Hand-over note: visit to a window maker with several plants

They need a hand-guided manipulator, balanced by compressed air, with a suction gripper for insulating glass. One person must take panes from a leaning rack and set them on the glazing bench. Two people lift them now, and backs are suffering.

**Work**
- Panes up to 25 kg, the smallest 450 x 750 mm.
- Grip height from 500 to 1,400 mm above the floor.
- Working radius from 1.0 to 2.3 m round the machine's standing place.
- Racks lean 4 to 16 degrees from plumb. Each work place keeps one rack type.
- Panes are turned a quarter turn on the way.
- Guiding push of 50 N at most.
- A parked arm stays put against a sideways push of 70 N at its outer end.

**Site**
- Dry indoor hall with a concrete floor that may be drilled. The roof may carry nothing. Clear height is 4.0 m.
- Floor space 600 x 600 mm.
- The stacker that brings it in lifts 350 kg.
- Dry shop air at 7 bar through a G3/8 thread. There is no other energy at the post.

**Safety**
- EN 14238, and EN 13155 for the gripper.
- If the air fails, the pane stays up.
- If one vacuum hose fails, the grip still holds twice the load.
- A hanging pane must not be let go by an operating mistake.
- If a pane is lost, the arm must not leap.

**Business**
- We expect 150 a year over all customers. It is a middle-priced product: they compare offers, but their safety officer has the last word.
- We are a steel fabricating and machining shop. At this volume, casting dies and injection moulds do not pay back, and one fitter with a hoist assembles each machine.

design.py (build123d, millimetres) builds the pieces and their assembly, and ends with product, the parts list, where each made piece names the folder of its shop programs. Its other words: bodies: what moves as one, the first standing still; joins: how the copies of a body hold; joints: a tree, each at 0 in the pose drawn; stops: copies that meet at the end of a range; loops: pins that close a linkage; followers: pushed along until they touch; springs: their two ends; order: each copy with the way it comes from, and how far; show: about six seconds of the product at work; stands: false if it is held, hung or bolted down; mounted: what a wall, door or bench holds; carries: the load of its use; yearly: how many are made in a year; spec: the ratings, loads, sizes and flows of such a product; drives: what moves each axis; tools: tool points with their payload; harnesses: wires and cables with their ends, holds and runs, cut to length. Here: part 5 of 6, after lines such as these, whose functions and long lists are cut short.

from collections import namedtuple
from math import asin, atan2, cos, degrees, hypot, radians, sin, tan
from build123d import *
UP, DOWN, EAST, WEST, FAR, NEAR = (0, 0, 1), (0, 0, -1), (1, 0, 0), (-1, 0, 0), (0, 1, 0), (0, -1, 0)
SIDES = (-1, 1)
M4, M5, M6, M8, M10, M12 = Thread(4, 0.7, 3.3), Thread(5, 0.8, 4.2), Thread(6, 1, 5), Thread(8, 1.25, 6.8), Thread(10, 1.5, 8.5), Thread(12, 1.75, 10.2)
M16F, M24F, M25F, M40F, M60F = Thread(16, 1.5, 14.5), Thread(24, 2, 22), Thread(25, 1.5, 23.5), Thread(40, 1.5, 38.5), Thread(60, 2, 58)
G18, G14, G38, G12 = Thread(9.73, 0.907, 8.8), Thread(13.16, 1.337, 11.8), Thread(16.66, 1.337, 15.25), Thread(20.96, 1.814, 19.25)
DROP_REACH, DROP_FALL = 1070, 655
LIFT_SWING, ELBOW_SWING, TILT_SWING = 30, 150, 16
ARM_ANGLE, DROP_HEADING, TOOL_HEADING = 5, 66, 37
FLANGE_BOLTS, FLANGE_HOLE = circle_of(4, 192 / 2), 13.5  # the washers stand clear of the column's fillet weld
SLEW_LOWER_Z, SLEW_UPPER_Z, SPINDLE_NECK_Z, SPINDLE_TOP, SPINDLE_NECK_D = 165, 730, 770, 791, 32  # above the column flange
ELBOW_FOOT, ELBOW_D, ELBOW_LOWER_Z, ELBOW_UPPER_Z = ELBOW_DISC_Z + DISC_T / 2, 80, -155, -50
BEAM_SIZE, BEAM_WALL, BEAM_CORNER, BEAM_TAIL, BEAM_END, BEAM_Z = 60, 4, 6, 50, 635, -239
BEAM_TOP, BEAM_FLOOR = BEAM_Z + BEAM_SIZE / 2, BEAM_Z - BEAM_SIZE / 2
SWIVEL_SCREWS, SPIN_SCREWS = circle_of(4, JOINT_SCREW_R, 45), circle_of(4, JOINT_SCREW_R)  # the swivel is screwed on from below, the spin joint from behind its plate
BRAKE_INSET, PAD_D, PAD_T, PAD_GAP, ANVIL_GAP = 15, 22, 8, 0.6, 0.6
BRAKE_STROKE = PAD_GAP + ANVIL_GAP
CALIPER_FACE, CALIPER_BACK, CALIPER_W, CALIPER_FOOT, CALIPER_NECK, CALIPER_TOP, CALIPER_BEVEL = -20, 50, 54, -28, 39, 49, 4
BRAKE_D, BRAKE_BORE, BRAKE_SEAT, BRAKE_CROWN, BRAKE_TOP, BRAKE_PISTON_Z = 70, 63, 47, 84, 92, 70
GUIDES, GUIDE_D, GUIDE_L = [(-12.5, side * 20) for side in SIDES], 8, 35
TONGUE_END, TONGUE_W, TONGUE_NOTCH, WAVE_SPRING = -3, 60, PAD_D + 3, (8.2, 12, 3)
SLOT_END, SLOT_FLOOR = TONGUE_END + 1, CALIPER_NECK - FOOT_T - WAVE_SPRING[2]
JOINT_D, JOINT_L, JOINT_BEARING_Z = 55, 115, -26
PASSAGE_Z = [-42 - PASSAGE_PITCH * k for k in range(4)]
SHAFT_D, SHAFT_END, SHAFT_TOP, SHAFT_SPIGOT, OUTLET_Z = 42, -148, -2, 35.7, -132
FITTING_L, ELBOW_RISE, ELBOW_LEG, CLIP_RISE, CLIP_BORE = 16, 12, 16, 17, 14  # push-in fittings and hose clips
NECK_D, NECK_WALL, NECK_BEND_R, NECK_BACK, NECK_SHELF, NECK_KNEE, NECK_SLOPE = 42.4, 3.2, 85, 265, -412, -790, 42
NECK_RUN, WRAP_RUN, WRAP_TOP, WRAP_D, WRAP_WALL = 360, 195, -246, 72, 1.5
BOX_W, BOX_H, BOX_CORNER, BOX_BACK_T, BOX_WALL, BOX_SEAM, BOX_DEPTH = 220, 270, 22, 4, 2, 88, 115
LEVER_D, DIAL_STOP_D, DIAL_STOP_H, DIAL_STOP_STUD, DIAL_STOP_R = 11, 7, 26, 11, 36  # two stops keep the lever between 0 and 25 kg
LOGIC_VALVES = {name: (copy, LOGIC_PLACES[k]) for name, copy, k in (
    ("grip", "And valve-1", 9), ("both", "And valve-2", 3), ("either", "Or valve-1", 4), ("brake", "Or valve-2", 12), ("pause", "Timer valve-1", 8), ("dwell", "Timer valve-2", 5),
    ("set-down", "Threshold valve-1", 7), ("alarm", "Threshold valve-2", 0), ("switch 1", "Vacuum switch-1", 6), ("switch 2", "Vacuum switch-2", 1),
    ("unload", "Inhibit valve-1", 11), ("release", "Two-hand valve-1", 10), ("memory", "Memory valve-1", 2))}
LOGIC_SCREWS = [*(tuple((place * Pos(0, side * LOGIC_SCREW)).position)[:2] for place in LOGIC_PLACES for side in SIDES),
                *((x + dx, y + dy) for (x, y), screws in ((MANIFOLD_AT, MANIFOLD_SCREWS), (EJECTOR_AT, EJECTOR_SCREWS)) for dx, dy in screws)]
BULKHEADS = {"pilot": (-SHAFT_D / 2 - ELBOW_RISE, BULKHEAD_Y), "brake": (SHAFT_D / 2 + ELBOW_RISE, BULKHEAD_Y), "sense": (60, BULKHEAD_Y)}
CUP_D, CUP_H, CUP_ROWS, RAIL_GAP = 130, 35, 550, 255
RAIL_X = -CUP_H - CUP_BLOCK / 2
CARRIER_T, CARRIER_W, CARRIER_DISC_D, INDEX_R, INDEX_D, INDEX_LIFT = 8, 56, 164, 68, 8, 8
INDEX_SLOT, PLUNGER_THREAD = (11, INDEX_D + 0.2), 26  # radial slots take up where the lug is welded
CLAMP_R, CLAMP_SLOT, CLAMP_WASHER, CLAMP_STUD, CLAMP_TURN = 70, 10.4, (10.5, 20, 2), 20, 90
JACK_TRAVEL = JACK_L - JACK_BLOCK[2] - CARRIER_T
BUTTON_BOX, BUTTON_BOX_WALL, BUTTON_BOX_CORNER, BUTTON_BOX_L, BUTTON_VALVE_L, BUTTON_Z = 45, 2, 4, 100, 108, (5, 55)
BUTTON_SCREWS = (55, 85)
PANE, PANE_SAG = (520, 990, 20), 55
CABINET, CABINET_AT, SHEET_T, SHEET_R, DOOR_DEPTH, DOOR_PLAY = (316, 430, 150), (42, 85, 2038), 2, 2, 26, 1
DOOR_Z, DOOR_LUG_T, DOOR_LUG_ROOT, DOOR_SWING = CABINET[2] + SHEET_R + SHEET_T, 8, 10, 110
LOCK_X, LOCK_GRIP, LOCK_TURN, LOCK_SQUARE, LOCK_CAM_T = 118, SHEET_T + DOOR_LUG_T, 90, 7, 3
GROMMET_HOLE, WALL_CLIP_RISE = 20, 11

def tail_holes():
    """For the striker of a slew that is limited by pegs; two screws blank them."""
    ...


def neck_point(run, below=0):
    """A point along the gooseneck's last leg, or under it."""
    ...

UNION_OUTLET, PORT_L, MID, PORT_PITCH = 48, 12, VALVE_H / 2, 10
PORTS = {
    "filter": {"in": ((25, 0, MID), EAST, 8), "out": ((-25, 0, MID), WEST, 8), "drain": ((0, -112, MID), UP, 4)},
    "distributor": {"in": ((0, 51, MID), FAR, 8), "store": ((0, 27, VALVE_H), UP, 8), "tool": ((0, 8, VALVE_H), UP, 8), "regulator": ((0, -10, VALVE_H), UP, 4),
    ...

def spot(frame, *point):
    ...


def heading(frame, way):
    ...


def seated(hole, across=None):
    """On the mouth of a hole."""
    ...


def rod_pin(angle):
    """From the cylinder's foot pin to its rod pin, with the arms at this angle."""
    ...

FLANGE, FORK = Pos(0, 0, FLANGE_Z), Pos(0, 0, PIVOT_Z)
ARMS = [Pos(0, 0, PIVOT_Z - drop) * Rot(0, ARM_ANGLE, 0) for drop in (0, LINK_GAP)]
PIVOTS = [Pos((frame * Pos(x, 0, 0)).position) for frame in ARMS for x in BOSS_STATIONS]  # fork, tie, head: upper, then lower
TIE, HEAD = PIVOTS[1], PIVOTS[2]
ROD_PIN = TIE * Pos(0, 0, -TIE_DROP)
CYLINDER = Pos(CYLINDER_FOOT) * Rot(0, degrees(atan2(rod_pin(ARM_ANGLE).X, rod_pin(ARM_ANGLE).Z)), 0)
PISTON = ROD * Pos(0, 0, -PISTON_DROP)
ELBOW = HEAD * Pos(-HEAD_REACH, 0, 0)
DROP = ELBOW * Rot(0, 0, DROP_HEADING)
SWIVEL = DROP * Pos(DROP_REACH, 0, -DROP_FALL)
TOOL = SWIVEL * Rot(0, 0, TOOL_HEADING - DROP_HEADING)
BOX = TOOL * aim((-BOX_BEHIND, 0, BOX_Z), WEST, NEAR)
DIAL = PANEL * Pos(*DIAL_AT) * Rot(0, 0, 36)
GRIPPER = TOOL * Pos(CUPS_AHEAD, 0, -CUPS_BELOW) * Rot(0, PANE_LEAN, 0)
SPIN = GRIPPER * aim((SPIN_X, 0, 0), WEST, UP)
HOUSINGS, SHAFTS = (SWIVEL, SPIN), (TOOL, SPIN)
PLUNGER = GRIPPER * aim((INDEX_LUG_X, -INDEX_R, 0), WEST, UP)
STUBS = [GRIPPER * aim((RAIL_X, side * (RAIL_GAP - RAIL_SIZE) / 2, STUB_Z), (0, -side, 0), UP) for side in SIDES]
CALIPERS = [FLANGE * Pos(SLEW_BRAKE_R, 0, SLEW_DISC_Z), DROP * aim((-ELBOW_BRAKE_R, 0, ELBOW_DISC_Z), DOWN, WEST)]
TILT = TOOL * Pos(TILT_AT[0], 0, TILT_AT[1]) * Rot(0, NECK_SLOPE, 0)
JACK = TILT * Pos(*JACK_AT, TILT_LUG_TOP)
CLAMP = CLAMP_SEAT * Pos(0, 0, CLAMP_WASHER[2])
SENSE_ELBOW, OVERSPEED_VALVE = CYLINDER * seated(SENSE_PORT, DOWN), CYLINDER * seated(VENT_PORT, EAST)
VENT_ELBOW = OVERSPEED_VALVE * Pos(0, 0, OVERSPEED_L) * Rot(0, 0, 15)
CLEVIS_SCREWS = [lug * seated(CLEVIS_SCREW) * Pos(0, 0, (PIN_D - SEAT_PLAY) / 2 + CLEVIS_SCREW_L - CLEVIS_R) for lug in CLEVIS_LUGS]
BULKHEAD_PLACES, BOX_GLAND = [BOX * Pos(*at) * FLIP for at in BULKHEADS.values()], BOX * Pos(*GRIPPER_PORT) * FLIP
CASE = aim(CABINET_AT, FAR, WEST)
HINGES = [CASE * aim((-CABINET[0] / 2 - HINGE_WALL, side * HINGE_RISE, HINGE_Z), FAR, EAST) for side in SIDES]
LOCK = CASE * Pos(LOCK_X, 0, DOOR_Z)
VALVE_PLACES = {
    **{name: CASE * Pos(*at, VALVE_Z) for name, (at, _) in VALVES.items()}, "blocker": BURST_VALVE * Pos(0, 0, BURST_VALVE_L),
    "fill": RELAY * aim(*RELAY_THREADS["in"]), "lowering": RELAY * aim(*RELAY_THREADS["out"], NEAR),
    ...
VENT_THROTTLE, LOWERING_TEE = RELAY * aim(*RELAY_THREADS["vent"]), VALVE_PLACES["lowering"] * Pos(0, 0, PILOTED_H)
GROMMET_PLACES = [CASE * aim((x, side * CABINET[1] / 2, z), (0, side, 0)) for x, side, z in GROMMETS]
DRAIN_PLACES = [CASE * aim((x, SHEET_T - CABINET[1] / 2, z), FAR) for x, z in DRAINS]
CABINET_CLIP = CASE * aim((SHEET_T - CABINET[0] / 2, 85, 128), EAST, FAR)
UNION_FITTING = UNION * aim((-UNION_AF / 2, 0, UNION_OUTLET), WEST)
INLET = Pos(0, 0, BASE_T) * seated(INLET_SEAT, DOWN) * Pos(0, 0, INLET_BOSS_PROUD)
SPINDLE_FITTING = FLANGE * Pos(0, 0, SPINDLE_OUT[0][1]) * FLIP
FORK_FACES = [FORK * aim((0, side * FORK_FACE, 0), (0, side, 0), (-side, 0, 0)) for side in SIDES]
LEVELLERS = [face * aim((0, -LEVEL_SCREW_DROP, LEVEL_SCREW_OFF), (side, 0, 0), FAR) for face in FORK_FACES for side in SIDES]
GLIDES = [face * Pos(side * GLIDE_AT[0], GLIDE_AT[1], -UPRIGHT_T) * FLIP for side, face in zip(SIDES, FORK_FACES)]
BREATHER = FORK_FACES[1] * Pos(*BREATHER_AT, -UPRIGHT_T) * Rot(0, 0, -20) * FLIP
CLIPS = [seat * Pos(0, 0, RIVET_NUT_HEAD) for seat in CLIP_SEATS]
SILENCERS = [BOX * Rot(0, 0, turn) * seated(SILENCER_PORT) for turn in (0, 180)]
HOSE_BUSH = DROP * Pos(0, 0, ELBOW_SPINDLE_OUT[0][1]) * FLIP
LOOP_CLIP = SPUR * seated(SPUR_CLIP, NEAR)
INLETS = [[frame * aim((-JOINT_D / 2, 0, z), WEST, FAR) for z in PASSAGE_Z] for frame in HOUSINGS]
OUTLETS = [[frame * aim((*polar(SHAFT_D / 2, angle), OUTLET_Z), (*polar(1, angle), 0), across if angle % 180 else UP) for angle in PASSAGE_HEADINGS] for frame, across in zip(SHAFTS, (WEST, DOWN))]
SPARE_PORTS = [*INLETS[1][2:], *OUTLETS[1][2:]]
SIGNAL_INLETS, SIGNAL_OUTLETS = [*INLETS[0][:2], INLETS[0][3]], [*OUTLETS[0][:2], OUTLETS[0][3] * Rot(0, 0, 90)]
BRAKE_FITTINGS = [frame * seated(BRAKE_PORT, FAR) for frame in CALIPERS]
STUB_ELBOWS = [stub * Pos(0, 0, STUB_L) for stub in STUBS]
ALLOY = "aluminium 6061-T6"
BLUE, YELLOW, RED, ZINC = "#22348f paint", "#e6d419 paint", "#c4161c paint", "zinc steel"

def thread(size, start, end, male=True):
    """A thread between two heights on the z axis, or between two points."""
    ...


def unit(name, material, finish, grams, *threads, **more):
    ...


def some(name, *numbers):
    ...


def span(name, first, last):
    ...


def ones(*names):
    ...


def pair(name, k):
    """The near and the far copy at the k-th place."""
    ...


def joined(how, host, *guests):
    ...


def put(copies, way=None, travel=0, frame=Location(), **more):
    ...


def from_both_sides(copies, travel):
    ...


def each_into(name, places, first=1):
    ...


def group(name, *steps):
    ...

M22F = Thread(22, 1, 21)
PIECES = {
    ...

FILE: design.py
    "Dial stop": unit("round spacer 7 x 26 with an M4 stud", "brass C360", "nickel", 9, thread(M4, 0, -DIAL_STOP_STUD)),
    "Panel nut": unit("panel nut M22 x 1", "brass C360", "blackened steel", 10, thread(M22F, 0, 5, False)),
    "Button valve": unit("twin 3/2 push-button valve, normally shut and shrouded, for hose 4", "acetal (POM)", "black plastic", 160,
                         *(thread(M5, (BUTTON_BOX / 2 - BUTTON_BOX_WALL, 0, z), (BUTTON_BOX / 2 - BUTTON_BOX_WALL - 12, 0, z), False) for z in BUTTON_SCREWS)),
    "Plunger body": unit("spring index plunger 8, M16 x 1.5", "steel", ZINC, 45, thread(M16F, 0, -PLUNGER_THREAD)),
    "Plunger pin": unit("spring index plunger 8, M16 x 1.5", "steel", "black plastic", 30),
    "Suction cup": unit("flat suction cup 130 with G1/4 plate", "rubber NR", "#b39a62 rubber", 110),
    "Cup plate": unit("flat suction cup 130 with G1/4 plate", ALLOY, "aluminium", 80, thread(G14, CUP_H, CUP_H + 9)),
    "Pane": unit("insulating glass unit 4-12-4", "glass", "clear", 10800, prop=True),
}


def pivot_rings(ring, *places):
    return [copy for k in places for copy in pair(f"Pivot {ring} ring", k)]


def pin_ends(*pins):
    return [copy for k in pins for name in ("Pin washer", "Pin screw") for copy in pair(name, k)]


def four(name, k=1):
    return span(name, 4 * k - 3, 4 * k)


def caliper_parts(k):
    return [*(f"{name}-{k}" for name in ("Caliper", "Brake barrel", "Brake plate", "Brake spring", "Pad adjuster", "Adjuster nut")), f"Brake pad-{2 * k - 1}", BRAKE_PORTS[k - 1], BRAKE_VENTS[k - 1],
            *four("Brake tie screw", k), *four("Caliper screw", k), *(copy for name in ("Guide screw", "Wave spring", "Caliper guard") for copy in pair(name, k))]


def joint_stator(k):
    return [*(f"{name}-{k}" for name in ("Joint housing", "Joint outer ring", "Land outer ring")), *span("Joint O-ring", 5 * k - 4, 5 * k), *four("Joint screw", k)]


def joint_rotor(k):
    return [*(f"{name}-{k}" for name in ("Joint shaft", "Joint nut", "Joint inner ring", "Land inner ring")), *span("Passage plug", 8 * k - 7, 8 * k)]


BRAKE_PORTS, BRAKE_VENTS = ("Signal elbow-1", "Brake tee-1"), ("Vent plug-1", "Silencer-2")

CABINET_VALVES = ones("Filter regulator", "Distributor", "Precision regulator", "Shuttle valve", "Relay valve", "Guard valve", "Reservoir")
CABINET_GROMMETS = ["Feed grommet-1", *pair("Grommet", 1), "Signal grommet-1"]
PANEL_DEVICES = ones("Brake selector", "Grip indicator", "Vacuum gauge")
LOGIC_COPIES, LOGIC_FIXINGS = [copy for copy, _ in LOGIC_VALVES.values()], span("Logic screw", 1, len(LOGIC_SCREWS))
BODIES = {
    "column": ones("Base plate", "Column"),
    "hub": [*ones("Hub tube", "Foot plate", "Lower seat", "Upper seat", "Fork plate", "Hub cap", "Slew seal", "Lower slew race", "Upper slew race", "Union housing", "Cylinder post",
                  "Post bush", "Cabinet", "Valve plate", "Door lug", "Cabinet clip", "Union stay", "Breather"), "Supply fitting-3", *CABINET_VALVES, *CABINET_GROMMETS, *span("Valve screw", 1, 12),
            *(copy for name in ("Hub cap screw", "Tail screw", "Upright", "Glide pad", "Glide screw", "Levelling bar", "Fork cover", "Cabinet saddle", "Reservoir screw", "Fork pin", "Hinge leaf",
                                "Drain fitting", "Drain nut") for copy in pair(name, 1)),
            *(copy for name in ("Levelling block", "Levelling screw", "Levelling nut", "Levelling spacer", "Cover post", "Cover screw", "Cabinet screw", "Door screw", "Clinch nut") for copy in four(name)),
            *pivot_rings("inner", 1, 4), *some("Bearing spacer", 1, 4), *pin_ends(1, 2), *pair("Fork dowel", 1), *span("Fork screw", 1, 8),
            *ones("Fill throttle", "Vent throttle", "Lowering valve"), "Brake tee-2"],
    "door": [*ones("Cabinet door", "Lock body"), *pair("Hinge knuckle", 1), "Panel nut-5"],
    "lock": ones("Lock wing", "Lock cam", "Cam screw"),
    "upper arm": ["Upper arm-1", *pair("Arm cap", 1), *span("Pivot boss", 1, 3), *pivot_rings("outer", 1, 2, 3), *span("Hose clip", 1, 3), *span("Rivet nut", 1, 3)],
    "lower arm": ["Lower arm-1", *pair("Arm cap", 2), *span("Pivot boss", 4, 6), *pivot_rings("outer", 4, 5, 6)],
    "tie link": [*pair("Tie plate", 1), *span("Link pin", 3, 5), *pin_ends(5, 6, 7), *pivot_rings("inner", 2, 5), *some("Bearing spacer", 2, 5), *four("Pivot shim"),
                 *pair("Rod spacer", 1), "Rod end ball-1"],
    "cylinder": [*ones("Barrel", "Foot cap", "Rod cap", "Rod bush", "Rod wiper", "Drain nipple", "Overspeed valve", "Vent elbow", "Foot pin", "Burst valve", "Blocking valve", "Sense elbow", "End buffer"),
                 *pair("Cylinder O-ring", 1), *pair("Clevis lug", 1), *pair("Clevis screw", 1), *pin_ends(8), *span("Foot cap screw", 1, 8), *span("Rod cap screw", 1, 8)],
    "piston": [*ones("Piston", "Piston seal", "Guide band", "Piston rod", "Rod collar", "Rod nut", "Rod end"), "End buffer-2"],
    "head": [*pair("Head cheek", 1), *ones("Head web", "Head deck", "Elbow housing", "Elbow disc", "Stop peg", "Peg nut", "Elbow seal", "Elbow cap", "Elbow grommet"),
             *pair("Elbow cap screw", 1), *span("Elbow disc screw", 1, 6), *pair("Elbow race", 1),
             *pair("Link pin", 1), *pin_ends(3, 4), *pivot_rings("inner", 3, 6), *some("Bearing spacer", 3, 6), *four("Head sleeve")],
    "drop arm": [*ones("Drop beam", "Elbow spindle", "Elbow nut", "Beam cap", "Beam collar", "Brake lug", "Striker", "Drop tube", "Tube heel", "Swivel flange", "Hose bush", "Supply fitting"),
                 *pair("Elbow cone", 1), *pair("Peg buffer", 1), *span("Hose clip", 4, 7), *span("Rivet nut", 4, 7), *joint_stator(1), *span("Signal fitting", 1, 3)],
    "tool": [*ones("Gooseneck", "Neck wrap", "Box stay", "Box back", "Box lid", "Supply manifold", "Brake check valve", "Silencer", "Whistle", "Load regulator", "Dial scale", "Dial lever", "Lever screw",
                   "Bracket saddle", "Jack block", "Ejector", "Box grommet"), *PANEL_DEVICES, *LOGIC_COPIES, *LOGIC_FIXINGS, *span("Bulkhead union", 1, 3), *span("Bulkhead nut", 1, 3), *joint_rotor(1),
             *(copy for name in ("Box side", "Stay screw", "Silencer nut", "Vacuum tank", "Dial stop", "Dial stop nut", "Tilt lug", "Tilt screw") for copy in pair(name, 1)),
             *(copy for name in ("Lid post", "Lid screw", "Panel nut") for copy in four(name)), *span("Back screw", 1, 8), *span("Signal elbow", 2, 4), "Supply fitting-2"],
    "clamp lever": ones("Clamp lever", "Clamp washer"),
    "jack screw": ["Jack screw-1"],
    "bracket": [*ones("Bracket cheek", "Clamp cheek", "Bracket belly", "Spin plate", "Index lug", "Plunger body", "Handle", "Handle tie", "Hose spur", "Loop clip"), *joint_stator(2),
                *(copy for name in ("Button box", "Button valve", "Vacuum fitting", "Port plug") for copy in pair(name, 1)), *four("Button screw")],
    "cup frame": ["Carrier-1", *joint_rotor(2), *pair("Cup rail", 1), *pair("Vacuum stub", 1), *pair("Port plug", 2), "Pane-1",
                  *(copy for name in ("Cup block", "Suction cup", "Cup plate", "Vacuum elbow") for copy in four(name))],
    "slew caliper": caliper_parts(1),
    "elbow caliper": caliper_parts(2),
    "slew ram": ["Brake piston-1", "Brake seal-1", "Brake pad-2"],
    "elbow ram": ["Brake piston-2", "Brake seal-2", "Brake pad-4"],
    "index pin": ["Plunger pin-1"],
}

# Welds are MAG fillets, and TIG on the control box and the gripper's tubes. Screws in tapped metal holes get a medium thread locker.
JOINS = [
    *joined("weld", "Column-1", "Base plate-1", "Column flange-1", "Inlet boss-1", *span("Gusset", 1, 4)),
    *joined("weld", "Base plate-1", *span("Gusset", 1, 4)),
    *joined("weld", "Pedestal-1", "Pedestal flange-1"),
    *joined("press", "Slew spindle-1", "Pedestal-1"),  # onto its shoulder, and locked by the spindle screw
    *joined("weld", "Hub tube-1", *ones("Foot plate", "Upper seat"), *pair("Cabinet saddle", 1)),
    *joined("weld", "Foot plate-1", "Lower seat-1", "Cylinder post-1"),
    *joined("weld", "Fork plate-1", *pair("Upright", 1)),
    *joined("weld", "Hub cap-1", "Union stay-1"),
    *joined("weld", "Cabinet-1", "Door lug-1"),
    *joined("press", "Cabinet-1", *four("Clinch nut")),
    *joined("glue", "Cabinet-1", "Cabinet clip-1"),
    *joined("weld", "Cabinet door-1", *pair("Hinge knuckle", 1)),
    *joined("press", "Lower seat-1", "Lower slew race-1", "Slew seal-1"),
    *joined("press", "Upper seat-1", "Upper slew race-1", *pair("Fork dowel", 1)),
    *joined("press", "Cylinder post-1", "Post bush-1"),
    *joined("weld", "Upper arm-1", *pair("Arm cap", 1), *span("Pivot boss", 1, 3)),
    *joined("weld", "Lower arm-1", *pair("Arm cap", 2), *span("Pivot boss", 4, 6)),
    *(join for k in range(1, 7) for join in joined("press", f"Pivot boss-{k}", *pivot_rings("outer", k))),
    *joined("weld", "Foot cap-1", *pair("Clevis lug", 1)),
    *joined("press", "Rod cap-1", "Rod bush-1", "Rod wiper-1"),
    *joined("glue", "Foot cap-1", "End buffer-1"),
    *joined("glue", "Piston-1", "End buffer-2"),
    *joined("glue", "Striker-1", *pair("Peg buffer", 1)),
    *joined("glue", "Piston-1", "Piston rod-1"),  # thread locker
    *joined("weld", "Head web-1", *pair("Head cheek", 1), "Elbow housing-1"),
    *joined("weld", "Head deck-1", *pair("Head cheek", 1), "Elbow housing-1"),
    *joined("press", "Elbow housing-1", *pair("Elbow race", 1), "Elbow seal-1"),
    *joined("weld", "Drop beam-1", *ones("Elbow spindle", "Beam cap", "Beam collar", "Tube heel", "Brake lug")),
    *joined("weld", "Brake lug-1", "Elbow spindle-1", "Striker-1"),
    *joined("crimp", "Upper arm-1", *span("Rivet nut", 1, 3)),
    *joined("crimp", "Drop beam-1", *span("Rivet nut", 4, 5)),
    *joined("crimp", "Drop tube-1", *span("Rivet nut", 6, 7)),
    *joined("press", "Elbow spindle-1", "Hose bush-1"),  # rubber, drawn as squeezed like the lip seals
    *joined("weld", "Drop tube-1", "Tube heel-1", "Beam collar-1", "Swivel flange-1"),
    *joined("weld", "Gooseneck-1", *ones("Joint shaft", "Box stay", "Bracket saddle")),
    *joined("tie", "Gooseneck-1", "Neck wrap-1"),
    *joined("weld", "Box back-1", *pair("Box side", 1)),
    *joined("weld", "Box side-1", "Box side-2"),
    *joined("weld", "Bracket saddle-1", *pair("Tilt lug", 1), "Jack block-1"),
    *joined("weld", "Bracket cheek-1", "Index lug-1"),
    *(join for cheek in ones("Bracket cheek", "Clamp cheek") for join in joined("weld", cheek, *ones("Bracket belly", "Spin plate", "Handle", "Handle tie"))),
    *joined("weld", "Handle-1", *pair("Button box", 1), "Hose spur-1"),
    *([f"Suction cup-{k}", f"Cup plate-{k}", "glue"] for k in range(1, 5)),  # vulcanised on by their maker
    *joined("weld", "Carrier-1", "Joint shaft-2", *pair("Cup rail", 1)),
    *(join for k in (1, 2) for join in (
        *joined("weld", f"Upright-{k}", *pair("Levelling block", k), *pair("Cover post", k)),
        *joined("weld", f"Cup rail-{k}", *pair("Cup block", k), f"Vacuum stub-{k}"),
        *joined("press", f"Joint housing-{k}", f"Joint outer ring-{k}", f"Land outer ring-{k}"),
        *joined("press", f"Joint shaft-{k}", *span("Passage plug", 8 * k - 7, 8 * k)),
        *joined("glue", f"Brake piston-{k}", f"Brake pad-{2 * k}"),
        *joined("glue", f"Pad adjuster-{k}", f"Brake pad-{2 * k - 1}"))),
]


def arm_steps(name, k):
    places = range(3 * k - 2, 3 * k + 1)
    return group(name.lower(), put(f"{name}-1"), put(some("Pivot boss", *places), NEAR, 110),
                 put(f"Arm cap-{2 * k - 1}", EAST, 40, ARMS[0]), put(f"Arm cap-{2 * k}", WEST, 40, ARMS[0]),
                 *(put([f"Pivot inner ring-{2 * n}", f"Pivot outer ring-{2 * n}"], FAR, 25) for n in places),
                 put(some("Bearing spacer", *places), NEAR, 100),
                 *(put([f"Pivot inner ring-{2 * n - 1}", f"Pivot outer ring-{2 * n - 1}"], NEAR, 25) for n in places))


def capped(first, last):
    return [*from_both_sides(span("Pin washer", 2 * first - 1, 2 * last), 15), *from_both_sides(span("Pin screw", 2 * first - 1, 2 * last), 30)]


def caliper_steps(k):
    frame = CALIPERS[k - 1]
    sides = list(zip((2 * k - 1, 2 * k), (NEAR, FAR)))
    return [group(f"ram {k}", put(f"Brake piston-{k}"), put(f"Brake seal-{k}", in_place="opened"), put(f"Brake pad-{2 * k}", DOWN, 15, frame)),
            group(f"caliper {k}", put(f"Caliper-{k}"), put(f"Pad adjuster-{k}", DOWN, 25, frame), put(f"Brake pad-{2 * k - 1}", UP, 70, frame),
                  put(f"Adjuster nut-{k}", DOWN, 20, frame), put(BRAKE_VENTS[k - 1], EAST, 20, frame)),
            put(f"@caliper {k}", EAST, 130, frame), *(put(f"Wave spring-{n}", way, 25, frame) for n, way in sides), put(pair("Guide screw", k), UP, 60, frame),
            put(f"Brake spring-{k}", UP, 30, frame), put(f"@ram {k}", UP, 80, frame), put(f"Brake barrel-{k}", UP, 50, frame),
            put(BRAKE_PORTS[k - 1], UP, 25, frame), put(f"Brake plate-{k}", UP, 30, frame), put(four("Brake tie screw", k), UP, 70, frame),
            *(put(copies, way, 20, frame) for n, way in sides for copies in (f"Caliper guard-{n}", pair("Caliper screw", n)))]


def joint_steps(k):
    frame = HOUSINGS[k - 1]
    return group(f"joint {k}", put(f"Joint housing-{k}"), put(span("Joint O-ring", 5 * k - 4, 5 * k), in_place="opened"),
                 put([f"Joint inner ring-{k}", f"Joint outer ring-{k}"], UP, 40, frame), put([f"Land inner ring-{k}", f"Land outer ring-{k}"], DOWN, 25, frame))


ORDER = [
    put("Base plate-1"), put("Column-1", UP, 60), put(span("Gusset", 1, 4), UP, 60), put("Column flange-1", UP, 40), put("Inlet boss-1", UP, 20, INLET),
    put(span("Anchor", 1, 4), UP, 50), put(span("Anchor washer", 1, 4), UP, 40), put(span("Anchor nut", 1, 4), UP, 40), put("Air inlet-1", UP, 40, INLET),
    put("Shut-off valve-1", UP, 30, INLET),
    group("pedestal", put("Pedestal flange-1"), put("Pedestal-1", UP, 40), put("Slew spindle-1", UP, 140), put("Spindle screw-1", NEAR, 30), put("Spindle fitting-1", DOWN, 40),
          put("Slew disc-1", UP, 680), put(span("Slew disc screw", 1, 6), UP, 30)),
    put("@pedestal", UP, 60),
    *(put(f"Flange {part}-{k}", path=[[0, 0, z], [x, y, 0]]) for k, (x, y) in enumerate(FLANGE_BOLTS, 1) for part, z in (("bolt", 60), ("washer", -25), ("nut", -25))),
    put("Column hatch-1", FAR, 40), put(pair("Hatch screw", 1), FAR, 20),
    *(group(f"upright {k}", put(f"Upright-{k}"), put([*pair("Levelling block", k), *pair("Cover post", k)], UP, 30, FORK_FACES[k - 1])) for k in (1, 2)),
    group("hub", put("Foot plate-1"), put("Lower seat-1", DOWN, 70), put("Hub tube-1", UP, 60), put("Upper seat-1", UP, 70), put("Cylinder post-1", UP, 30), put(pair("Cabinet saddle", 1), FAR, 40),
          put("Lower slew race-1", DOWN, 60), put("Lower slew cone-1", DOWN, 60), put("Slew seal-1", DOWN, 30), put("Upper slew race-1", UP, 90), put("Post bush-1", NEAR, 40),
          *each_into("Tail screw", [seated(hole) for hole in tail_holes()]), put(pair("Fork dowel", 1), UP, 20)),
    group("fork", put("Fork plate-1"), put("@upright 1", UP, 40), put("@upright 2", UP, 40)),
    put("@hub", UP, 680), put("Upper slew cone-1", UP, 90), put("Slew nut-1", UP, 60), put("@fork", UP, 40), put(span("Fork screw", 1, 8), UP, 35),
    group("hub cap", put("Hub cap-1"), put("Union stay-1", UP, 20)),
    put("@hub cap", UP, 30), put(pair("Hub cap screw", 1), UP, 25), put(["Union rotor-1", "Union housing-1"], UP, 60), put("Supply fitting-3", WEST, 25),
    put("Breather-1", UP, 15, BREATHER), *each_into("Glide pad", GLIDES), *each_into("Glide screw", GLIDES), *caliper_steps(1),
    arm_steps("Lower arm", 2), arm_steps("Upper arm", 1), put("@lower arm", WEST, 150), put("@upper arm", WEST, 150),
    put(pair("Fork pin", 1), NEAR, 190), *from_both_sides(four("Levelling spacer"), 50), *from_both_sides(pair("Levelling bar", 1), 50), *capped(1, 2),
    *(step for k, place in enumerate(LEVELLERS, 1) for step in (put(f"Levelling nut-{k}", UP, 40, place), put(f"Levelling screw-{k}", UP, 60, place))),
    group("head", put("Head web-1"), put("Elbow housing-1", DOWN, 120), put("Head deck-1", UP, 30), *from_both_sides(pair("Head cheek", 1), 30),
          put("Elbow race-1", DOWN, 50), put("Elbow race-2", UP, 90), put("Elbow cone-1", DOWN, 50), put("Elbow seal-1", DOWN, 30),
          put("Elbow disc-1", DOWN, 20), put(span("Elbow disc screw", 1, 6), DOWN, 25), put("Stop peg-1", DOWN, 30), put("Peg nut-1", UP, 20)),
    put("@head", WEST, 130), put(pair("Link pin", 1), NEAR, 190), *from_both_sides(four("Head sleeve"), 20), *capped(3, 4),
    put(pair("Link pin", 2), NEAR, 190), *from_both_sides(four("Pivot shim"), 20), *from_both_sides(pair("Tie plate", 1), 30), *capped(5, 6),
    group("foot cap", put("Foot cap-1"), put(pair("Clevis lug", 1), DOWN, 30, CYLINDER), put("Cylinder O-ring-1", in_place="opened"), put("End buffer-1", UP, 20, CYLINDER)),
    group("rod cap", put("Rod cap-1"), put("Rod bush-1", DOWN, 50, CYLINDER), put("Rod wiper-1", UP, 80, CYLINDER), put("Cylinder O-ring-2", in_place="opened")),
    group("piston", put("Piston-1"), put("Piston rod-1", UP, 60, CYLINDER), put("Piston seal-1", in_place="opened"), put("Guide band-1", in_place="opened"), put("End buffer-2", UP, 380, CYLINDER)),
    group("cylinder", put("Barrel-1"), put("@piston", DOWN, 600, CYLINDER), put("@foot cap", DOWN, 50, CYLINDER), put(span("Foot cap screw", 1, 8), DOWN, 50, CYLINDER),
          put("@rod cap", UP, 280, CYLINDER), put(span("Rod cap screw", 1, 8), UP, 40, CYLINDER), put("Drain nipple-1", WEST, 30, CYLINDER), put("Rod collar-1", UP, 80, CYLINDER),
          put("Rod nut-1", UP, 80, CYLINDER), put(["Rod end-1", "Rod end ball-1"], UP, 60, CYLINDER), put(ones("Burst valve", "Overspeed valve"), FAR, 30),
          put(ones("Blocking valve", "Vent elbow"), FAR, 30), put("Sense elbow-1", UP, 20, SENSE_ELBOW)),
    put("@cylinder", WEST, 160), put(pair("Rod spacer", 1), WEST, 70), put(["Link pin-5", "Foot pin-1"], NEAR, 190), *capped(7, 8), *each_into("Clevis screw", CLEVIS_SCREWS),
    group("drop tube", put("Drop tube-1"), put("Beam collar-1", WEST, 120, DROP), put("Tube heel-1", WEST, 20, DROP), put("Swivel flange-1", DOWN, 20)),
    group("drop arm", put("Drop beam-1"), put("Brake lug-1", UP, 30), put("Elbow spindle-1", UP, 110), put("Striker-1", UP, 30), put("Beam cap-1", WEST, 20, DROP),
          put("@drop tube", EAST, 120, DROP), put(pair("Peg buffer", 1), UP, 20)),
    put("@drop arm", DOWN, 220), put("Elbow cone-2", UP, 90), put("Elbow nut-1", UP, 70), *caliper_steps(2),
    put("Elbow cap-1", UP, 60), put(pair("Elbow cap screw", 1), UP, 60), put("Elbow grommet-1", UP, 60), *each_into("Rivet nut", CLIPS), *each_into("Hose clip", CLIPS), put("Hose bush-1", DOWN, 20),
    *(group(f"rail {k}", put(f"Cup rail-{k}"), put(f"Cup block-{2 * k - 1}", DOWN, 20, GRIPPER), put(f"Cup block-{2 * k}", UP, 20, GRIPPER), put(f"Vacuum stub-{k}", UP, 20, STUBS[k - 1])) for k in (1, 2)),
    joint_steps(1), joint_steps(2),
    *(group(f"shaft {k}", put(f"Joint shaft-{k}"), put(span("Passage plug", 8 * k - 7, 8 * k - 4), UP, 15, frame), put(span("Passage plug", 8 * k - 3, 8 * k), DOWN, 15, frame))
      for k, frame in enumerate(SHAFTS, 1)),
    group("cup frame", put("Carrier-1"), put("@shaft 2", UP, 30, SPIN), put("@rail 1", EAST, 30, GRIPPER), put("@rail 2", EAST, 30, GRIPPER),
          *each_into("Port plug", SPARE_PORTS[2:], 3), *each_into("Vacuum elbow", [*OUTLETS[1][:2], *STUB_ELBOWS]),
          put("@joint 2", UP, 130, SPIN), put("Joint nut-2", UP, 30, SPIN), *each_into("Port plug", SPARE_PORTS[:2]), *each_into("Vacuum fitting", INLETS[1][:2]),
          *(put([f"Cup plate-{k}", f"Suction cup-{k}"], EAST, 30, GRIPPER) for k in range(1, 5))),
    group("handle", put("Handle-1"), put(pair("Button box", 1), EAST, 40, GRIPPER), put("Hose spur-1", EAST, 20, GRIPPER)),
    group("bracket", put("Bracket cheek-1"), put(ones("Bracket belly", "Spin plate", "Handle tie"), FAR, 20, GRIPPER), put("Clamp cheek-1", FAR, 20, GRIPPER), put("Index lug-1", NEAR, 20, GRIPPER),
          put("@handle", WEST, 200, GRIPPER), put(["Plunger body-1", "Plunger pin-1"], UP, 45, PLUNGER), put("@cup frame", EAST, 180, GRIPPER), put(four("Joint screw", 2), UP, 30, SPIN),
          put(pair("Button valve", 1), WEST, 140, GRIPPER), put(four("Button screw"), UP, 20, GRIPPER), put("Loop clip-1", UP, 20, LOOP_CLIP)),
    group("saddle", put("Bracket saddle-1"), put(pair("Tilt lug", 1), DOWN, 20, TILT), put("Jack block-1", UP, 20, TILT)),
    group("tool", put("Gooseneck-1"), put("@shaft 1", UP, 30), put("Box stay-1", WEST, 30, TOOL), put("@saddle", DOWN, 20, TILT), put("@joint 1", UP, 130), put("Joint nut-1", UP, 30)),
    put("@tool", DOWN, 30), *(put(f"Joint screw-{k}", path=[[0, 0, -JOINT_L], heading(SWIVEL, (3 * x, 3 * y, 0))]) for k, (x, y) in enumerate(SWIVEL_SCREWS, 1)),
    put("Jack screw-1", UP, 35, TILT),
    put("@bracket", DOWN, 130, TILT), put("Tilt screw-1", NEAR, 25, TILT), put("Tilt screw-2", FAR, 25, TILT), put("Clamp washer-1", UP, 20, CLAMP), put("Clamp lever-1", UP, 30, CLAMP),
    *each_into("Signal fitting", SIGNAL_INLETS), *each_into("Supply fitting", [INLETS[0][2], OUTLETS[0][2]]), *each_into("Signal elbow", SIGNAL_OUTLETS, 2),
    group("box", put("Box back-1"), put("Box side-1", UP, 20, BOX), put("Box side-2", UP, 20, BOX), put("Silencer-1", EAST, 20, BOX), put("Whistle-1", WEST, 20, BOX),
          *(put(f"Silencer nut-{k}", DOWN, 20, place) for k, place in enumerate(SILENCERS, 1)), put([*span("Bulkhead union", 1, 3), "Box grommet-1"], DOWN, 35, BOX), put(span("Bulkhead nut", 1, 3), UP, 35, BOX),
          put([*LOGIC_COPIES, "Supply manifold-1", "Ejector-1"], UP, 120, BOX), put([*LOGIC_FIXINGS, "Brake check valve-1"], UP, 80, BOX),
          put([*pair("Vacuum tank", 1), *four("Lid post")], UP, 120, BOX), put(span("Back screw", 1, 8), DOWN, 20, BOX)),
    put("@box", UP, 40, BOX), put(pair("Stay screw", 1), UP, 120, BOX),
    group("lid", put("Box lid-1"), put(PANEL_DEVICES, UP, 50, BOX), put(span("Panel nut", 1, 3), DOWN, 50, BOX), put("Load regulator-1", DOWN, 60, BOX), put("Dial scale-1", UP, 40, BOX),
          put("Panel nut-4", UP, 40, BOX), put(pair("Dial stop", 1), UP, 20, BOX), put(pair("Dial stop nut", 1), DOWN, 40, BOX), put("Dial lever-1", UP, 30, BOX), put("Lever screw-1", EAST, 20, DIAL)),
    put("@lid", UP, 60, BOX), put(four("Lid screw"), UP, 20, BOX), put("Neck wrap-1", in_place="wound"),
    group("cabinet", put("Cabinet-1"), put("Door lug-1", FAR, 20), put(four("Clinch nut"), WEST, 20)),
    put("@cabinet", FAR, 40), put("Valve plate-1", path=[[0, 60, 0], [9, 0, 0], [0, 110, 0]]), put(four("Cabinet screw"), FAR, 170),
    *(put(copy, UP, 25, place) for copy, place in zip(CABINET_GROMMETS, GROMMET_PLACES)), put(pair("Drain fitting", 1), UP, 20), put(pair("Drain nut", 1), DOWN, 20),
    group("relay", put("Relay valve-1"), put("Fill throttle-1", WEST, 20, CASE), put("Vent throttle-1", NEAR, 20, CASE), put("Lowering valve-1", UP, 20, CASE), put("Brake tee-2", UP, 20, CASE)),
    put("@relay", FAR, 170), put([copy for copy in CABINET_VALVES if copy != "Relay valve-1"], FAR, 170),
    put([*span("Valve screw", 1, 12), *pair("Reservoir screw", 1)], FAR, 170), put("Cabinet clip-1", WEST, 10),
    group("door", put("Cabinet door-1"), *(put([f"Hinge knuckle-{k}", f"Hinge leaf-{k}"], EAST, 20) for k in (1, 2)), put(ones("Lock body", "Lock wing"), FAR, 30),
          put("Panel nut-5", NEAR, 30), put("Lock cam-1", NEAR, 20), put("Cam screw-1", NEAR, 20)),
    put("@door", FAR, 60), put(four("Door screw"), EAST, 20),
    *from_both_sides(pair("Fork cover", 1), 60), put(pair("Cover screw", 1), NEAR, 20), put(pair("Cover screw", 2), FAR, 20),
    put("Pane-1", EAST, 40, GRIPPER),
]


def hinge(name, on, moves, frame, axis, **more):
    return {"name": name, "type": "hinge", "on": on, "moves": moves, "at": spot(frame, 0, 0, 0), "axis": heading(frame, axis), **more}


def slide(name, on, moves, frame, axis, travel, **more):
    return {**hinge(name, on, moves, frame, axis, range=travel, **more), "type": "slide"}


LIFT_RANGE = [side * LIFT_SWING - ARM_ANGLE for side in SIDES]
STROKE_RANGE = [rod_pin(side * LIFT_SWING).length - rod_pin(ARM_ANGLE).length for side in SIDES]
ELBOW_RANGE = [180 + side * ELBOW_SWING - DROP_HEADING for side in SIDES]
JACK_TURN = 360 * JACK_TRAVEL / M8.pitch
BRAKES = [(1, "slew", CALIPERS[0], "hub", "Foot plate-1"), (2, "elbow", CALIPERS[1], "drop arm", "Brake lug-1")]  # with the body and the tongue that carry each


# ================================================================ air hoses
# The only supply is dry air at 7 bar, at the G3/8 inlet; nothing is electric.
#   Feed:     lockable shut-off valve, slew spindle's bore, rotary union, filter regulator, distributor (check and safety valve), 2 l reservoir.
#   Lift:     the shuttle passes the higher of two pilots (precision regulator: empty tool; dial: that zero and up to 25 kg more) to the relay,
#             which fills or vents the cylinder through the lowering valve, the blocking valve and the burst valve.
#   Speed:    the relay's two throttles keep the tool to 0.5 m/s either way, whatever the dial says. It vents 350 l/min at most, so only a broken
#             hose trips the burst valve. If the tool rises faster than 0.45 m/s, the overspeed valve traps the air above the piston as a cushion.
#   Low air:  the guard valve holds the blocking valve open only while the reservoir is 0.3 bar above the relay's pilot. Shut, that valve is tight
#             and the load stays where it is; it comes down, at 35 mm/s, only while the valve's button is held.
#   Arm:      supply 8, and load pilot, brake line and cylinder pressure 4, pass the elbow spindle and the four passages of the tool swivel.
#   Brakes:   the selector, or Release, fills the brake line, which applies both calipers and shuts the lowering valve down to its bypass.
#             The check valve before the selector keeps them on when the air is off.
#   Grip:     both grip buttons set the memory, which feeds the ejectors. Each draws on its own tank and one rail of two cups, and has its own switch
#             and needle. The dial's pilot passes while either circuit holds; the whistle sounds unless both do, or if the air is under 4 bar.
#   Release:  both hands shut the lowering valve, and after a pause the unload valve drops the pilot. The cylinder now bleeds through the bypass alone.
#             A hanging pane follows at 0.1 m/s and so keeps its 0.06 bar a kg in the cylinder; only a pane that stands, or an arm that rests on its bottom buffer, lets the pressure fall.
#             The set-down valve opens 0.05 bar above the empty tool's pressure, and after a dwell resets the memory and blows the cups off.
#             Let go sooner, the buttons bring the balance back. This guards panes of 6 kg and more.
VALVE_COPIES = dict(zip(PORTS, [*CABINET_VALVES, *ones("Blocking valve", "Fill throttle", "Lowering valve", "Supply manifold", "Brake check valve", "Ejector"), *PANEL_DEVICES, "Load regulator-1",
                                *pair("Vacuum tank", 1), *pair("Button valve", 1), *span("Bulkhead union", 1, 3), *LOGIC_COPIES]))


def mouth(copy, frame, at=(0, 0, FITTING_L), way=UP, **more):
    return {"on": copy, "by": "fitting", "at": spot(frame, *at), "out": heading(frame, way), **more}


def elbow_mouth(copy, frame, side=1):
    return mouth(copy, frame, (side * ELBOW_LEG, 0, ELBOW_RISE), (side, 0, 0))


def port(valve, name):
    root, way, _ = PORTS[valve][name]
    return mouth(VALVE_COPIES[valve], VALVE_PLACES[valve], Vector(root) + Vector(way) * PORT_L, way)


def led(frame, *points):
    return [spot(frame, *point) for point in points]


def hold(frame, at, along, **more):
    return {"at": spot(frame, *at), "along": heading(frame, along), **more}


def hose(d, start, end):
    return {"kind": f"black PU hose {d}", "d": d, "from": start, "to": end}


def sleeved(*via):
    return {"via": list(via), "cover": "sleeve"}


def jumper(name, after, d, start, length, end, points=()):
    return {"name": name, "after": after, "ends": {"a": start, "b": end}, "runs": [["a", length, *points, "b"]], "cables": [hose(d, "a", "b")]}


def box_jumper(start, end, length, *points):
    return jumper("{} {} to {} {}".format(*start, *end).capitalize(), IN_BOX, PORTS[start[0]][start[1]][2], port(*start), length, port(*end), led(BOX, *points))


# In the control box: from which port to which, the free length, and where the hose is led
BOX_HOSES = [
    (("supply", "memory"), ("memory", "in"), 96, (-50, 85, 71)),
    (("supply", "dial"), ("dial", "in"), 198, (-27, 98, 84), (-10, 58, 101), (5, 12, 101)),
    (("check", "out"), ("selector", "in"), 109, (-56, 92, 66), (-43, 71, 59), (-18, 67, 57)),
    (("selector", "out"), ("brake", "b"), 120, (19, 69, 55), (45, 80, 56), (53, 106, 60)),
    (("brake", "out"), ("brake line", "inside"), 101, (39, 97, 71)),
    (("grip", "out"), ("memory", "set"), 183, (11, 47, 76)),
    (("memory", "out"), ("ejector", "in"), 126, (-73, -3, 79)),
    (("ejector", "vacuum 1"), ("tank 1", "ejector"), 128, (-73, -49, 93)),
    (("ejector", "vacuum 2"), ("tank 2", "ejector"), 104, (-79, -82, 85)),
    (("tank 1", "gauge"), ("gauge", "needle 1"), 103, (-19, -20, 81), (-41, -26, 71), (-55, -43, 62)),
    (("tank 2", "gauge"), ("gauge", "needle 2"), 159, (-6, -57, 90), (-22, -30, 72), (-49, -46, 53)),
    (("tank 1", "switch"), ("switch 1", "pilot"), 114, (-18, 20, 86)),
    (("tank 2", "switch"), ("switch 2", "pilot"), 164, (-57, -22, 85)),
    (("dial", "tap"), ("switch 1", "in"), 141, (4, 3, 95), (-3, 37, 99), (0, 51, 71)),
    (("dial", "out"), ("switch 2", "in"), 172, (-20, -5, 98), (-46, 29, 101), (-75, 46, 79)),
    (("switch 1", "tap"), ("either", "b"), 67, (-18, 61, 60)),
    (("switch 2", "out"), ("either", "a"), 83, (-55, 49, 64)),
    (("either", "out"), ("unload", "in"), 143, (8, 88, 77)),
    (("unload", "tap"), ("pilot line", "inside"), 115, (-3, 96, 68)),
    (("unload", "out"), ("indicator", "in"), 157, (42, 88, 69), (27, 54, 65), (5, 27, 52)),
    (("switch 1", "out"), ("both", "b"), 80, (-24, 49, 63)),
    (("switch 2", "tap"), ("both", "a"), 85, (-67, 46, 68)),
    (("both", "out"), ("alarm", "pilot"), 96, (-73, 53, 72)),
    (("ejector", "through"), ("alarm", "in"), 122, (-96, -1, 75)),
    (("release", "tap"), ("brake", "a"), 110, (78, 93, 72)),
    (("release", "out"), ("pause", "in"), 67, (80, 46, 61)),
    (("pause", "tap"), ("unload", "pilot"), 82, (65, 82, 65)),
    (("pause", "out"), ("set-down", "in"), 80, (40, 43, 63)),
    (("sense line", "inside"), ("set-down", "pilot"), 97, (41, 70, 63)),
    (("set-down", "out"), ("dwell", "in"), 108, (-6, 54, 79)),
    (("dwell", "tap"), ("memory", "reset"), 104, (-39, 49, 76)),
    (("dwell", "out"), ("ejector", "blow"), 181, (-57, -2, 87)),
]
# Down the gooseneck: the port in the box, its free length and way to the grommet, and the port on the gripper
GRIPPER_HOSES = [
    (("tank 1", "cups"), 149, [(70, -5, 88), (50, 24, 76)], "circuit 1"),
    (("tank 2", "cups"), 210, [(70, -57, 97), (48, -5, 90)], "circuit 2"),
    (("supply", "right"), 124, [(6, 98, 60), (23, 72, 61)], "right in"),
    (("grip", "b"), 97, [(72, 48, 55), (49, 53, 52)], "right grip"),
    (("release", "b"), 101, [(86, 48, 54), (62, 55, 51)], "right release"),
    (("supply", "left"), 133, [(-4, 98, 61), (17, 71, 62)], "left in"),
    (("grip", "a"), 102, [(72, 36, 56), (48, 40, 55)], "left grip"),
    (("release", "a"), 112, [(88, 36, 58), (60, 41, 58)], "left release"),
]
IN_CABINET, IN_BOX, GROUND = "Cabinet clip-1", "Stay screw-2", Location()
# The gripper's hoses are taped to the gooseneck's near side, under its wrap: free length before each tape, its place, its way.
NECK_LANE, NECK_WAY = -NECK_D / 2 - 9, (cos(radians(NECK_SLOPE)), 0, -sin(radians(NECK_SLOPE)))
NECK_TAPES = [(165, (0, WRAP_TOP - 14), DOWN), (211, (-95, NECK_SHELF), WEST), (75, (95 - NECK_BACK, NECK_SHELF), WEST), (154, (-NECK_BACK, NECK_SHELF - 95), DOWN),
              (238, (-NECK_BACK, NECK_KNEE + 45), DOWN), (86, neck_point(45), NECK_WAY), (235, neck_point(280), NECK_WAY)]
BREAKOUTS = {"right": ((-136, -165, 56), (0, -0.28, -0.96)), "left": ((-135, 170, 3), UP)}  # where the three hoses of a button valve part
HARNESSES = [
    jumper("Column feed", "Flange nut-4", 8, mouth("Air inlet-1", INLET, (0, 0, -18), DOWN), 135, mouth("Spindle fitting-1", SPINDLE_FITTING)),
    {"name": "Hub feed", "after": IN_CABINET, "ends": {"union": mouth("Supply fitting-3", UNION_FITTING), "filter": port("filter", "in")},
     "holds": {"roof": hold(GROMMET_PLACES[0], (0, 0, -SHEET_T), UP, by="Feed grommet-1")},
     "runs": [["union", 262, *led(GROUND, (-92, 20, 2400), (-104, 85, 2345)), "roof", 126, "filter"]], "cables": [hose(8, "union", "filter")]},
    jumper("Filtered air", IN_CABINET, 8, port("filter", "out"), 100, port("distributor", "in")),
    jumper("Reservoir line", IN_CABINET, 8, port("distributor", "store"), 290, port("reservoir", "in"), led(CASE, (-18, 45, 118), (-30, 125, 100), (-65, 158, 75))),
    jumper("Relay feed", IN_CABINET, 8, port("distributor", "relay"), 103, port("fill", "in")),
    jumper("Regulator feed", IN_CABINET, 4, port("distributor", "regulator"), 285, port("regulator", "in"), led(CASE, (15, -25, 105), (80, 60, 100), (108, 104, 62))),
    jumper("Empty pilot", IN_CABINET, 4, port("regulator", "out"), 85, port("shuttle", "empty")),
    jumper("Relay pilot", IN_CABINET, 4, port("shuttle", "out"), 140, port("relay", "pilot"), led(CASE, (60, -100, 58), (88, -96, 100))),
    jumper("Guard feed", IN_CABINET, 4, port("distributor", "guard"), 170, port("guard", "in"), led(CASE, (2, -112, 112))),
    jumper("Guard demand", IN_CABINET, 4, port("shuttle", "guard"), 175, port("guard", "demand"), led(CASE, (10, -70, 48), (34, -115, 88), (41, -150, 98))),
    jumper("Cylinder feed", IN_CABINET, 8, port("lowering", "out"), 285, port("blocker", "in"), [*led(GROMMET_PLACES[2], (2.5, 0, -15), (2.5, 0, 10)), [-125, 142, 1746]]),
    jumper("Blocking pilot", IN_CABINET, 4, port("guard", "out"), 330, port("blocker", "pilot"),
           [*led(CASE, (95, -168, 58)), *led(GROMMET_PLACES[2], (-3.5, 2.5, -15), (-3.5, 2.5, 10)), [-122, 156, 1735]]),
    {"name": "Slew brake line", "after": IN_CABINET, "ends": {"tee": elbow_mouth("Brake tee-2", LOWERING_TEE), "caliper": elbow_mouth("Signal elbow-1", BRAKE_FITTINGS[0])},
     "holds": {"floor": hold(GROMMET_PLACES[3], (0, 0, -SHEET_T), UP, by="Signal grommet-1")},
     "runs": [["caliper", 225, [112, 130, 1782], "floor", 180, *led(CASE, (42, -180, 120)), "tee"]], "cables": [hose(4, "tee", "caliper")]},
    jumper("Breather hose", IN_CABINET, 8, elbow_mouth("Vent elbow-1", VENT_ELBOW), 375, mouth("Breather-1", BREATHER, (13 + PORT_L, 0, ELBOW_RISE), EAST),
           [[-135, 76, 2178], [-98, 60, 2217], [-92, 50, 2287], [-94, 36, 2350]]),
    jumper("Filter drain", IN_CABINET, 4, port("filter", "drain"), 245, mouth("Drain fitting-1", DRAIN_PLACES[0]), led(CASE, (68, -35, 105), (64, -120, 116))),
    jumper("Reservoir drain", IN_CABINET, 4, port("reservoir", "drain"), 78, mouth("Drain fitting-2", DRAIN_PLACES[1])),
    {"name": "Arm", "after": IN_CABINET,
     "ends": {"air": port("distributor", "tool"), "pilot": port("shuttle", "loaded"), "lowering": elbow_mouth("Brake tee-2", LOWERING_TEE, -1), "cylinder": elbow_mouth("Sense elbow-1", SENSE_ELBOW),
              "tee out": elbow_mouth("Brake tee-1", BRAKE_FITTINGS[1]), "tee in": elbow_mouth("Brake tee-1", BRAKE_FITTINGS[1], -1), "tool": mouth("Supply fitting-1", INLETS[0][2]),
              **{name: mouth(f"Signal fitting-{k}", place) for k, (name, place) in enumerate(zip(("dial", "selector", "set-down"), SIGNAL_INLETS), 1)}},
     "holds": {"roof": hold(GROMMET_PLACES[1], (0, 0, -SHEET_T), UP, by="Grommet-1"), "knee": hold(HOSE_BUSH, (0, 0, -4), UP, by="Hose bush-1"),
               "wall": hold(CABINET_CLIP, (0, 0, WALL_CLIP_RISE), EAST, by="Cabinet clip-1"),
               "beam": hold(DROP, (30, -24, BEAM_FLOOR - 2.5), EAST, by="tape", on="Drop beam-1"),
               **{f"clip {k}": hold(place, (0, 0, CLIP_RISE), EAST, by=f"Hose clip-{k}") for k, place in enumerate(CLIPS, 1)}},
     "runs": [["air", 240, *led(CASE, (-45, -22, 122), (-120, 10, 124)), "wall"], ["pilot", 302, *led(CASE, (30, -52, 112), (-90, -25, 122)), "wall"],
              ["lowering", 385, *led(CASE, (80, -68, 128), (-60, -58, 134), (-128, -10, 130)), "wall"],
              ["cylinder", 645, [-108, 115, 1768], *led(GROMMET_PLACES[2], (-3.5, -2.5, 10), (-3.5, -2.5, -15)), *led(CASE, (88, -165, 92), (20, -125, 128), (-115, -40, 124)), "wall"],
              ["wall", 175, "roof"],
              sleeved("roof", 1010, *led(GROUND, (182, 90, 2392), (213, 30, 2551), (171, 10, 2647), (60, 0, 2700), (-78, 0, 2735), (-260, 0, 2785)), "clip 1", 286, "clip 2", 286, "clip 3",
                      960, *led(HEAD, (-20, 0, -72), (-115, 0, -35), (-161, 0, 57), (-223, 0, 107), (-286, 0, 49)), *led(ELBOW, (0, 0, -20), (0, 0, BEAM_Z)), "knee",
                      215, *led(DROP, (50, 0, BEAM_FLOOR - 48)), "clip 4", 311, "clip 5", 367, *led(DROP, (BEAM_END + 60, 0, BEAM_FLOOR - 17)), "clip 6", 221, "clip 7"),
              ["knee", 185, *led(DROP, (-30, 30, -315), (-80, 50, -290)), "tee out"], ["tee in", 150, *led(DROP, (-70, -44, -275)), "beam", 144, "clip 4"],
              *(["clip 7", length, *led(DROP, (DROP_REACH - 58, 0, 50 - DROP_FALL), (DROP_REACH - bow, 0, 22 + z - DROP_FALL)), end]
                for (end, length, bow), z in zip((("dial", 215, 64), ("selector", 235, 72), ("tool", 265, 82), ("set-down", 290, 90)), PASSAGE_Z))],
     "cables": [hose(8, "air", "tool"), hose(4, "dial", "pilot"), hose(4, "selector", "tee in"), hose(4, "tee out", "lowering"), hose(4, "cylinder", "set-down")]},

    jumper("Swivel supply", IN_BOX, 8, mouth("Supply fitting-2", OUTLETS[0][2]), 77, port("supply", "in")),
    *(jumper(f"Swivel {line} line", IN_BOX, 4, elbow_mouth(f"Signal elbow-{k}", place), length, port(f"{line} line", "outside"))
      for k, (line, place, length) in enumerate(zip(BULKHEADS, SIGNAL_OUTLETS, (93, 93, 172)), 2)),
    *(box_jumper(*row) for row in BOX_HOSES),
    jumper("Alarm", IN_BOX, 4, port("alarm", "out"), 94, mouth("Whistle-1", SILENCERS[1], (0, 0, -PORT_L), DOWN), led(BOX, (-89, 50, 56), (-80, 29, 61), (-80, 9, 51))),
    {"name": "Gripper", "after": IN_BOX,
     "ends": {**{" ".join(start): port(*start) for start, *_ in GRIPPER_HOSES},
              **{f"circuit {k}": mouth(f"Vacuum fitting-{k}", INLETS[1][k - 1]) for k in (1, 2)},
              **{f"{side} {name}": port(f"{side} buttons", name) for side in BREAKOUTS for name in PORTS[f"{side} buttons"]}},
     "holds": {**{f"tape {k}": hold(TOOL, (x, NECK_LANE, z), way, by="tape", on="Gooseneck-1") for k, (_, (x, z), way) in enumerate(NECK_TAPES, 1)},
               "gland": hold(BOX_GLAND, (0, 0, -BOX_BACK_T / 2), UP, by="Box grommet-1"), "clip": hold(LOOP_CLIP, (0, 0, CLIP_RISE), EAST, by="Loop clip-1"),
               **{side: hold(GRIPPER, *place) for side, place in BREAKOUTS.items()}},
     "runs": [*([" ".join(start), length, *led(BOX, *points), "gland"] for start, length, points, _ in GRIPPER_HOSES),
              sleeved("gland", *(word for k, (length, _, _) in enumerate(NECK_TAPES, 1) for word in (length, f"tape {k}")),
                      530, *led(GRIPPER, (-145, -75, 112), (-122, -150, 0), (-126, -125, -130)), "clip"),
              ["tape 7", 205, *led(GRIPPER, (-155, -80, 125)), "right"], ["clip", 285, *led(GRIPPER, (-128, 125, -130)), "left"],
              *([side, 72, f"{side} {name}"] for side in BREAKOUTS for name in PORTS[f"{side} buttons"]),
              *(["clip", 210, *led(GRIPPER, (x, 55, -150), (x - 18, 20, -95)), f"circuit {k}"] for k, x in ((1, -155), (2, -142)))],
     "cables": [hose(PORTS[valve][name][2], f"{valve} {name}", end) for (valve, name), _, _, end in GRIPPER_HOSES]},
    *(jumper(f"Cups {k}", "@bracket", 6, elbow_mouth(f"Vacuum elbow-{k}", OUTLETS[1][k - 1]), 118, elbow_mouth(f"Vacuum elbow-{5 - k}", STUB_ELBOWS[2 - k]),
             led(GRIPPER, (RAIL_X + 6, side * (SHAFT_D / 2 + ELBOW_RISE), -30))) for k, side in ((1, 1), (2, -1))),
]

product = {
    "name": "Pneumatic column manipulator for glass, 25 kg",
    "yearly": 150,
    "pieces": PIECES,
    "bodies": BODIES,
    "joins": JOINS,
    # Slew, elbow and swivel stand upright and are guided by hand; the brakes park the first two. The pane is set down before the arm's lowest place.
    "joints": [
        hinge("slew", "column", "hub", FLANGE * Pos(0, 0, SLEW_LOWER_Z), UP, holds_by="hand"),
        hinge("lift", "hub", "upper arm", PIVOTS[0], FAR, range=LIFT_RANGE),
        hinge("lower link", "hub", "lower arm", PIVOTS[3], FAR),
        hinge("head level", "upper arm", "head", HEAD, FAR),
        hinge("tie level", "upper arm", "tie link", TIE, FAR),
        hinge("cylinder rock", "hub", "cylinder", CYLINDER, FAR),
        slide("stroke", "cylinder", "piston", PISTON, UP, STROKE_RANGE),
        hinge("elbow", "head", "drop arm", ELBOW * Pos(0, 0, ELBOW_LOWER_Z), UP, range=ELBOW_RANGE, holds_by="hand"),
        hinge("swivel", "drop arm", "tool", SWIVEL * Pos(0, 0, JOINT_BEARING_Z), UP, holds_by="hand"),
        {**hinge("tilt clamp", "tool", "clamp lever", CLAMP, UP, range=[0, CLAMP_TURN], pitch=M10.pitch), "type": "screw"},
        {**hinge("tilt jack", "tool", "jack screw", JACK, DOWN, range=[0, JACK_TURN], pitch=M8.pitch, after={"tilt clamp": CLAMP_TURN}), "type": "screw"},
        hinge("tilt", "tool", "bracket", TILT, FAR, range=[-TILT_SWING, 0], after={"tilt clamp": CLAMP_TURN}, holds_by=["Clamp washer-1", "Clamp cheek-1"]),
        slide("index", "bracket", "index pin", PLUNGER, UP, [0, INDEX_LIFT]),
        hinge("spin", "bracket", "cup frame", SPIN * Pos(0, 0, JOINT_BEARING_Z), DOWN, after={"index": INDEX_LIFT}, holds_by=["Plunger pin-1", "Carrier-1"]),
        *(joint for _, name, frame, body, _ in BRAKES for joint in (
            slide(f"{name} float", body, f"{name} caliper", frame * Pos(*GUIDES[0], CALIPER_NECK), UP, [0, ANVIL_GAP]),
            slide(f"{name} brake", f"{name} caliper", f"{name} ram", frame * Pos(0, 0, BRAKE_PISTON_Z), DOWN, [0, BRAKE_STROKE], after={f"{name} float": ANVIL_GAP}))),
        hinge("door", "hub", "door", HINGES[0], DOWN, range=[0, DOOR_SWING], after={"lock": LOCK_TURN}, holds_by=["Lock cam-1", "Door lug-1"]),
        hinge("lock", "door", "lock", LOCK, UP, range=[0, LOCK_TURN], holds_by=["Lock wing-1", "Lock body-1"]),
    ],
    "loops": [{"between": bodies, "at": spot(place, 0, 0, 0), "axis": FAR} for bodies, place in (
        (["lower arm", "head"], PIVOTS[5]), (["lower arm", "tie link"], PIVOTS[4]), (["piston", "tie link"], ROD_PIN))],
    "followers": [{"joint": "tilt", "between": ["Handle tie-1", "Jack screw-1"], "toward": 1}],
    "stops": [{"joint": joint, "at": at, "between": [moving, fixed]} for joint, at, moving, fixed in (
        ("stroke", STROKE_RANGE[0], "Piston-1", "End buffer-1"), ("stroke", STROKE_RANGE[1], "End buffer-2", "Rod cap-1"),
        *(("elbow", end, buffer, "Stop peg-1") for end, buffer in zip(ELBOW_RANGE, some("Peg buffer", 2, 1))),
        ("tilt", 0, "Handle tie-1", "Bracket saddle-1"), ("tilt", -TILT_SWING, "Clamp cheek-1", "Clamp lever-1"), ("tilt jack", JACK_TURN, "Jack screw-1", "Jack block-1"),
        *(stop for k, name, _, _, tongue in BRAKES for stop in (
            (f"{name} float", 0, f"Caliper-{k}", tongue), (f"{name} float", ANVIL_GAP, f"Brake pad-{2 * k - 1}", f"{name.capitalize()} disc-1"),
            (f"{name} brake", BRAKE_STROKE, f"Brake pad-{2 * k}", f"{name.capitalize()} disc-1"))))],
    "springs": [spring for k, name, frame, body, _ in BRAKES for spring in (
        {"copy": f"Brake spring-{k}", "from": [f"{name} caliper", spot(frame, 0, 0, BRAKE_SEAT)], "to": [f"{name} ram", spot(frame, 0, 0, BRAKE_PISTON_Z)]},
        *({"copy": copy, "from": [f"{name} caliper", spot(frame, x, y, SLOT_FLOOR)], "to": [body, spot(frame, x, y, SLOT_FLOOR + WAVE_SPRING[2])]}
          for copy, (x, y) in zip(pair("Wave spring", k), GUIDES)))],
    # At 7 bar the 100 bore gives 5.5 kN, on a lever of 235; the safety valve opens at 8 bar. Each 63 brake piston gives 2 kN beyond its spring.
    "drives": [{"joint": "stroke", "by": ["Barrel-1", "Piston-1"], "rated": 5500, "peak": 6280, "speed": 90},
               *({"joint": f"{name} brake", "by": [f"Brake barrel-{k}", f"Brake piston-{k}"], "rated": 2040, "peak": 2350, "speed": 20} for k, name, *_ in BRAKES)],
    "tools": [{"on": "Carrier-1", "at": spot(GRIPPER, PANE[2] / 2, 0, 0), "payload_kg": 25}],
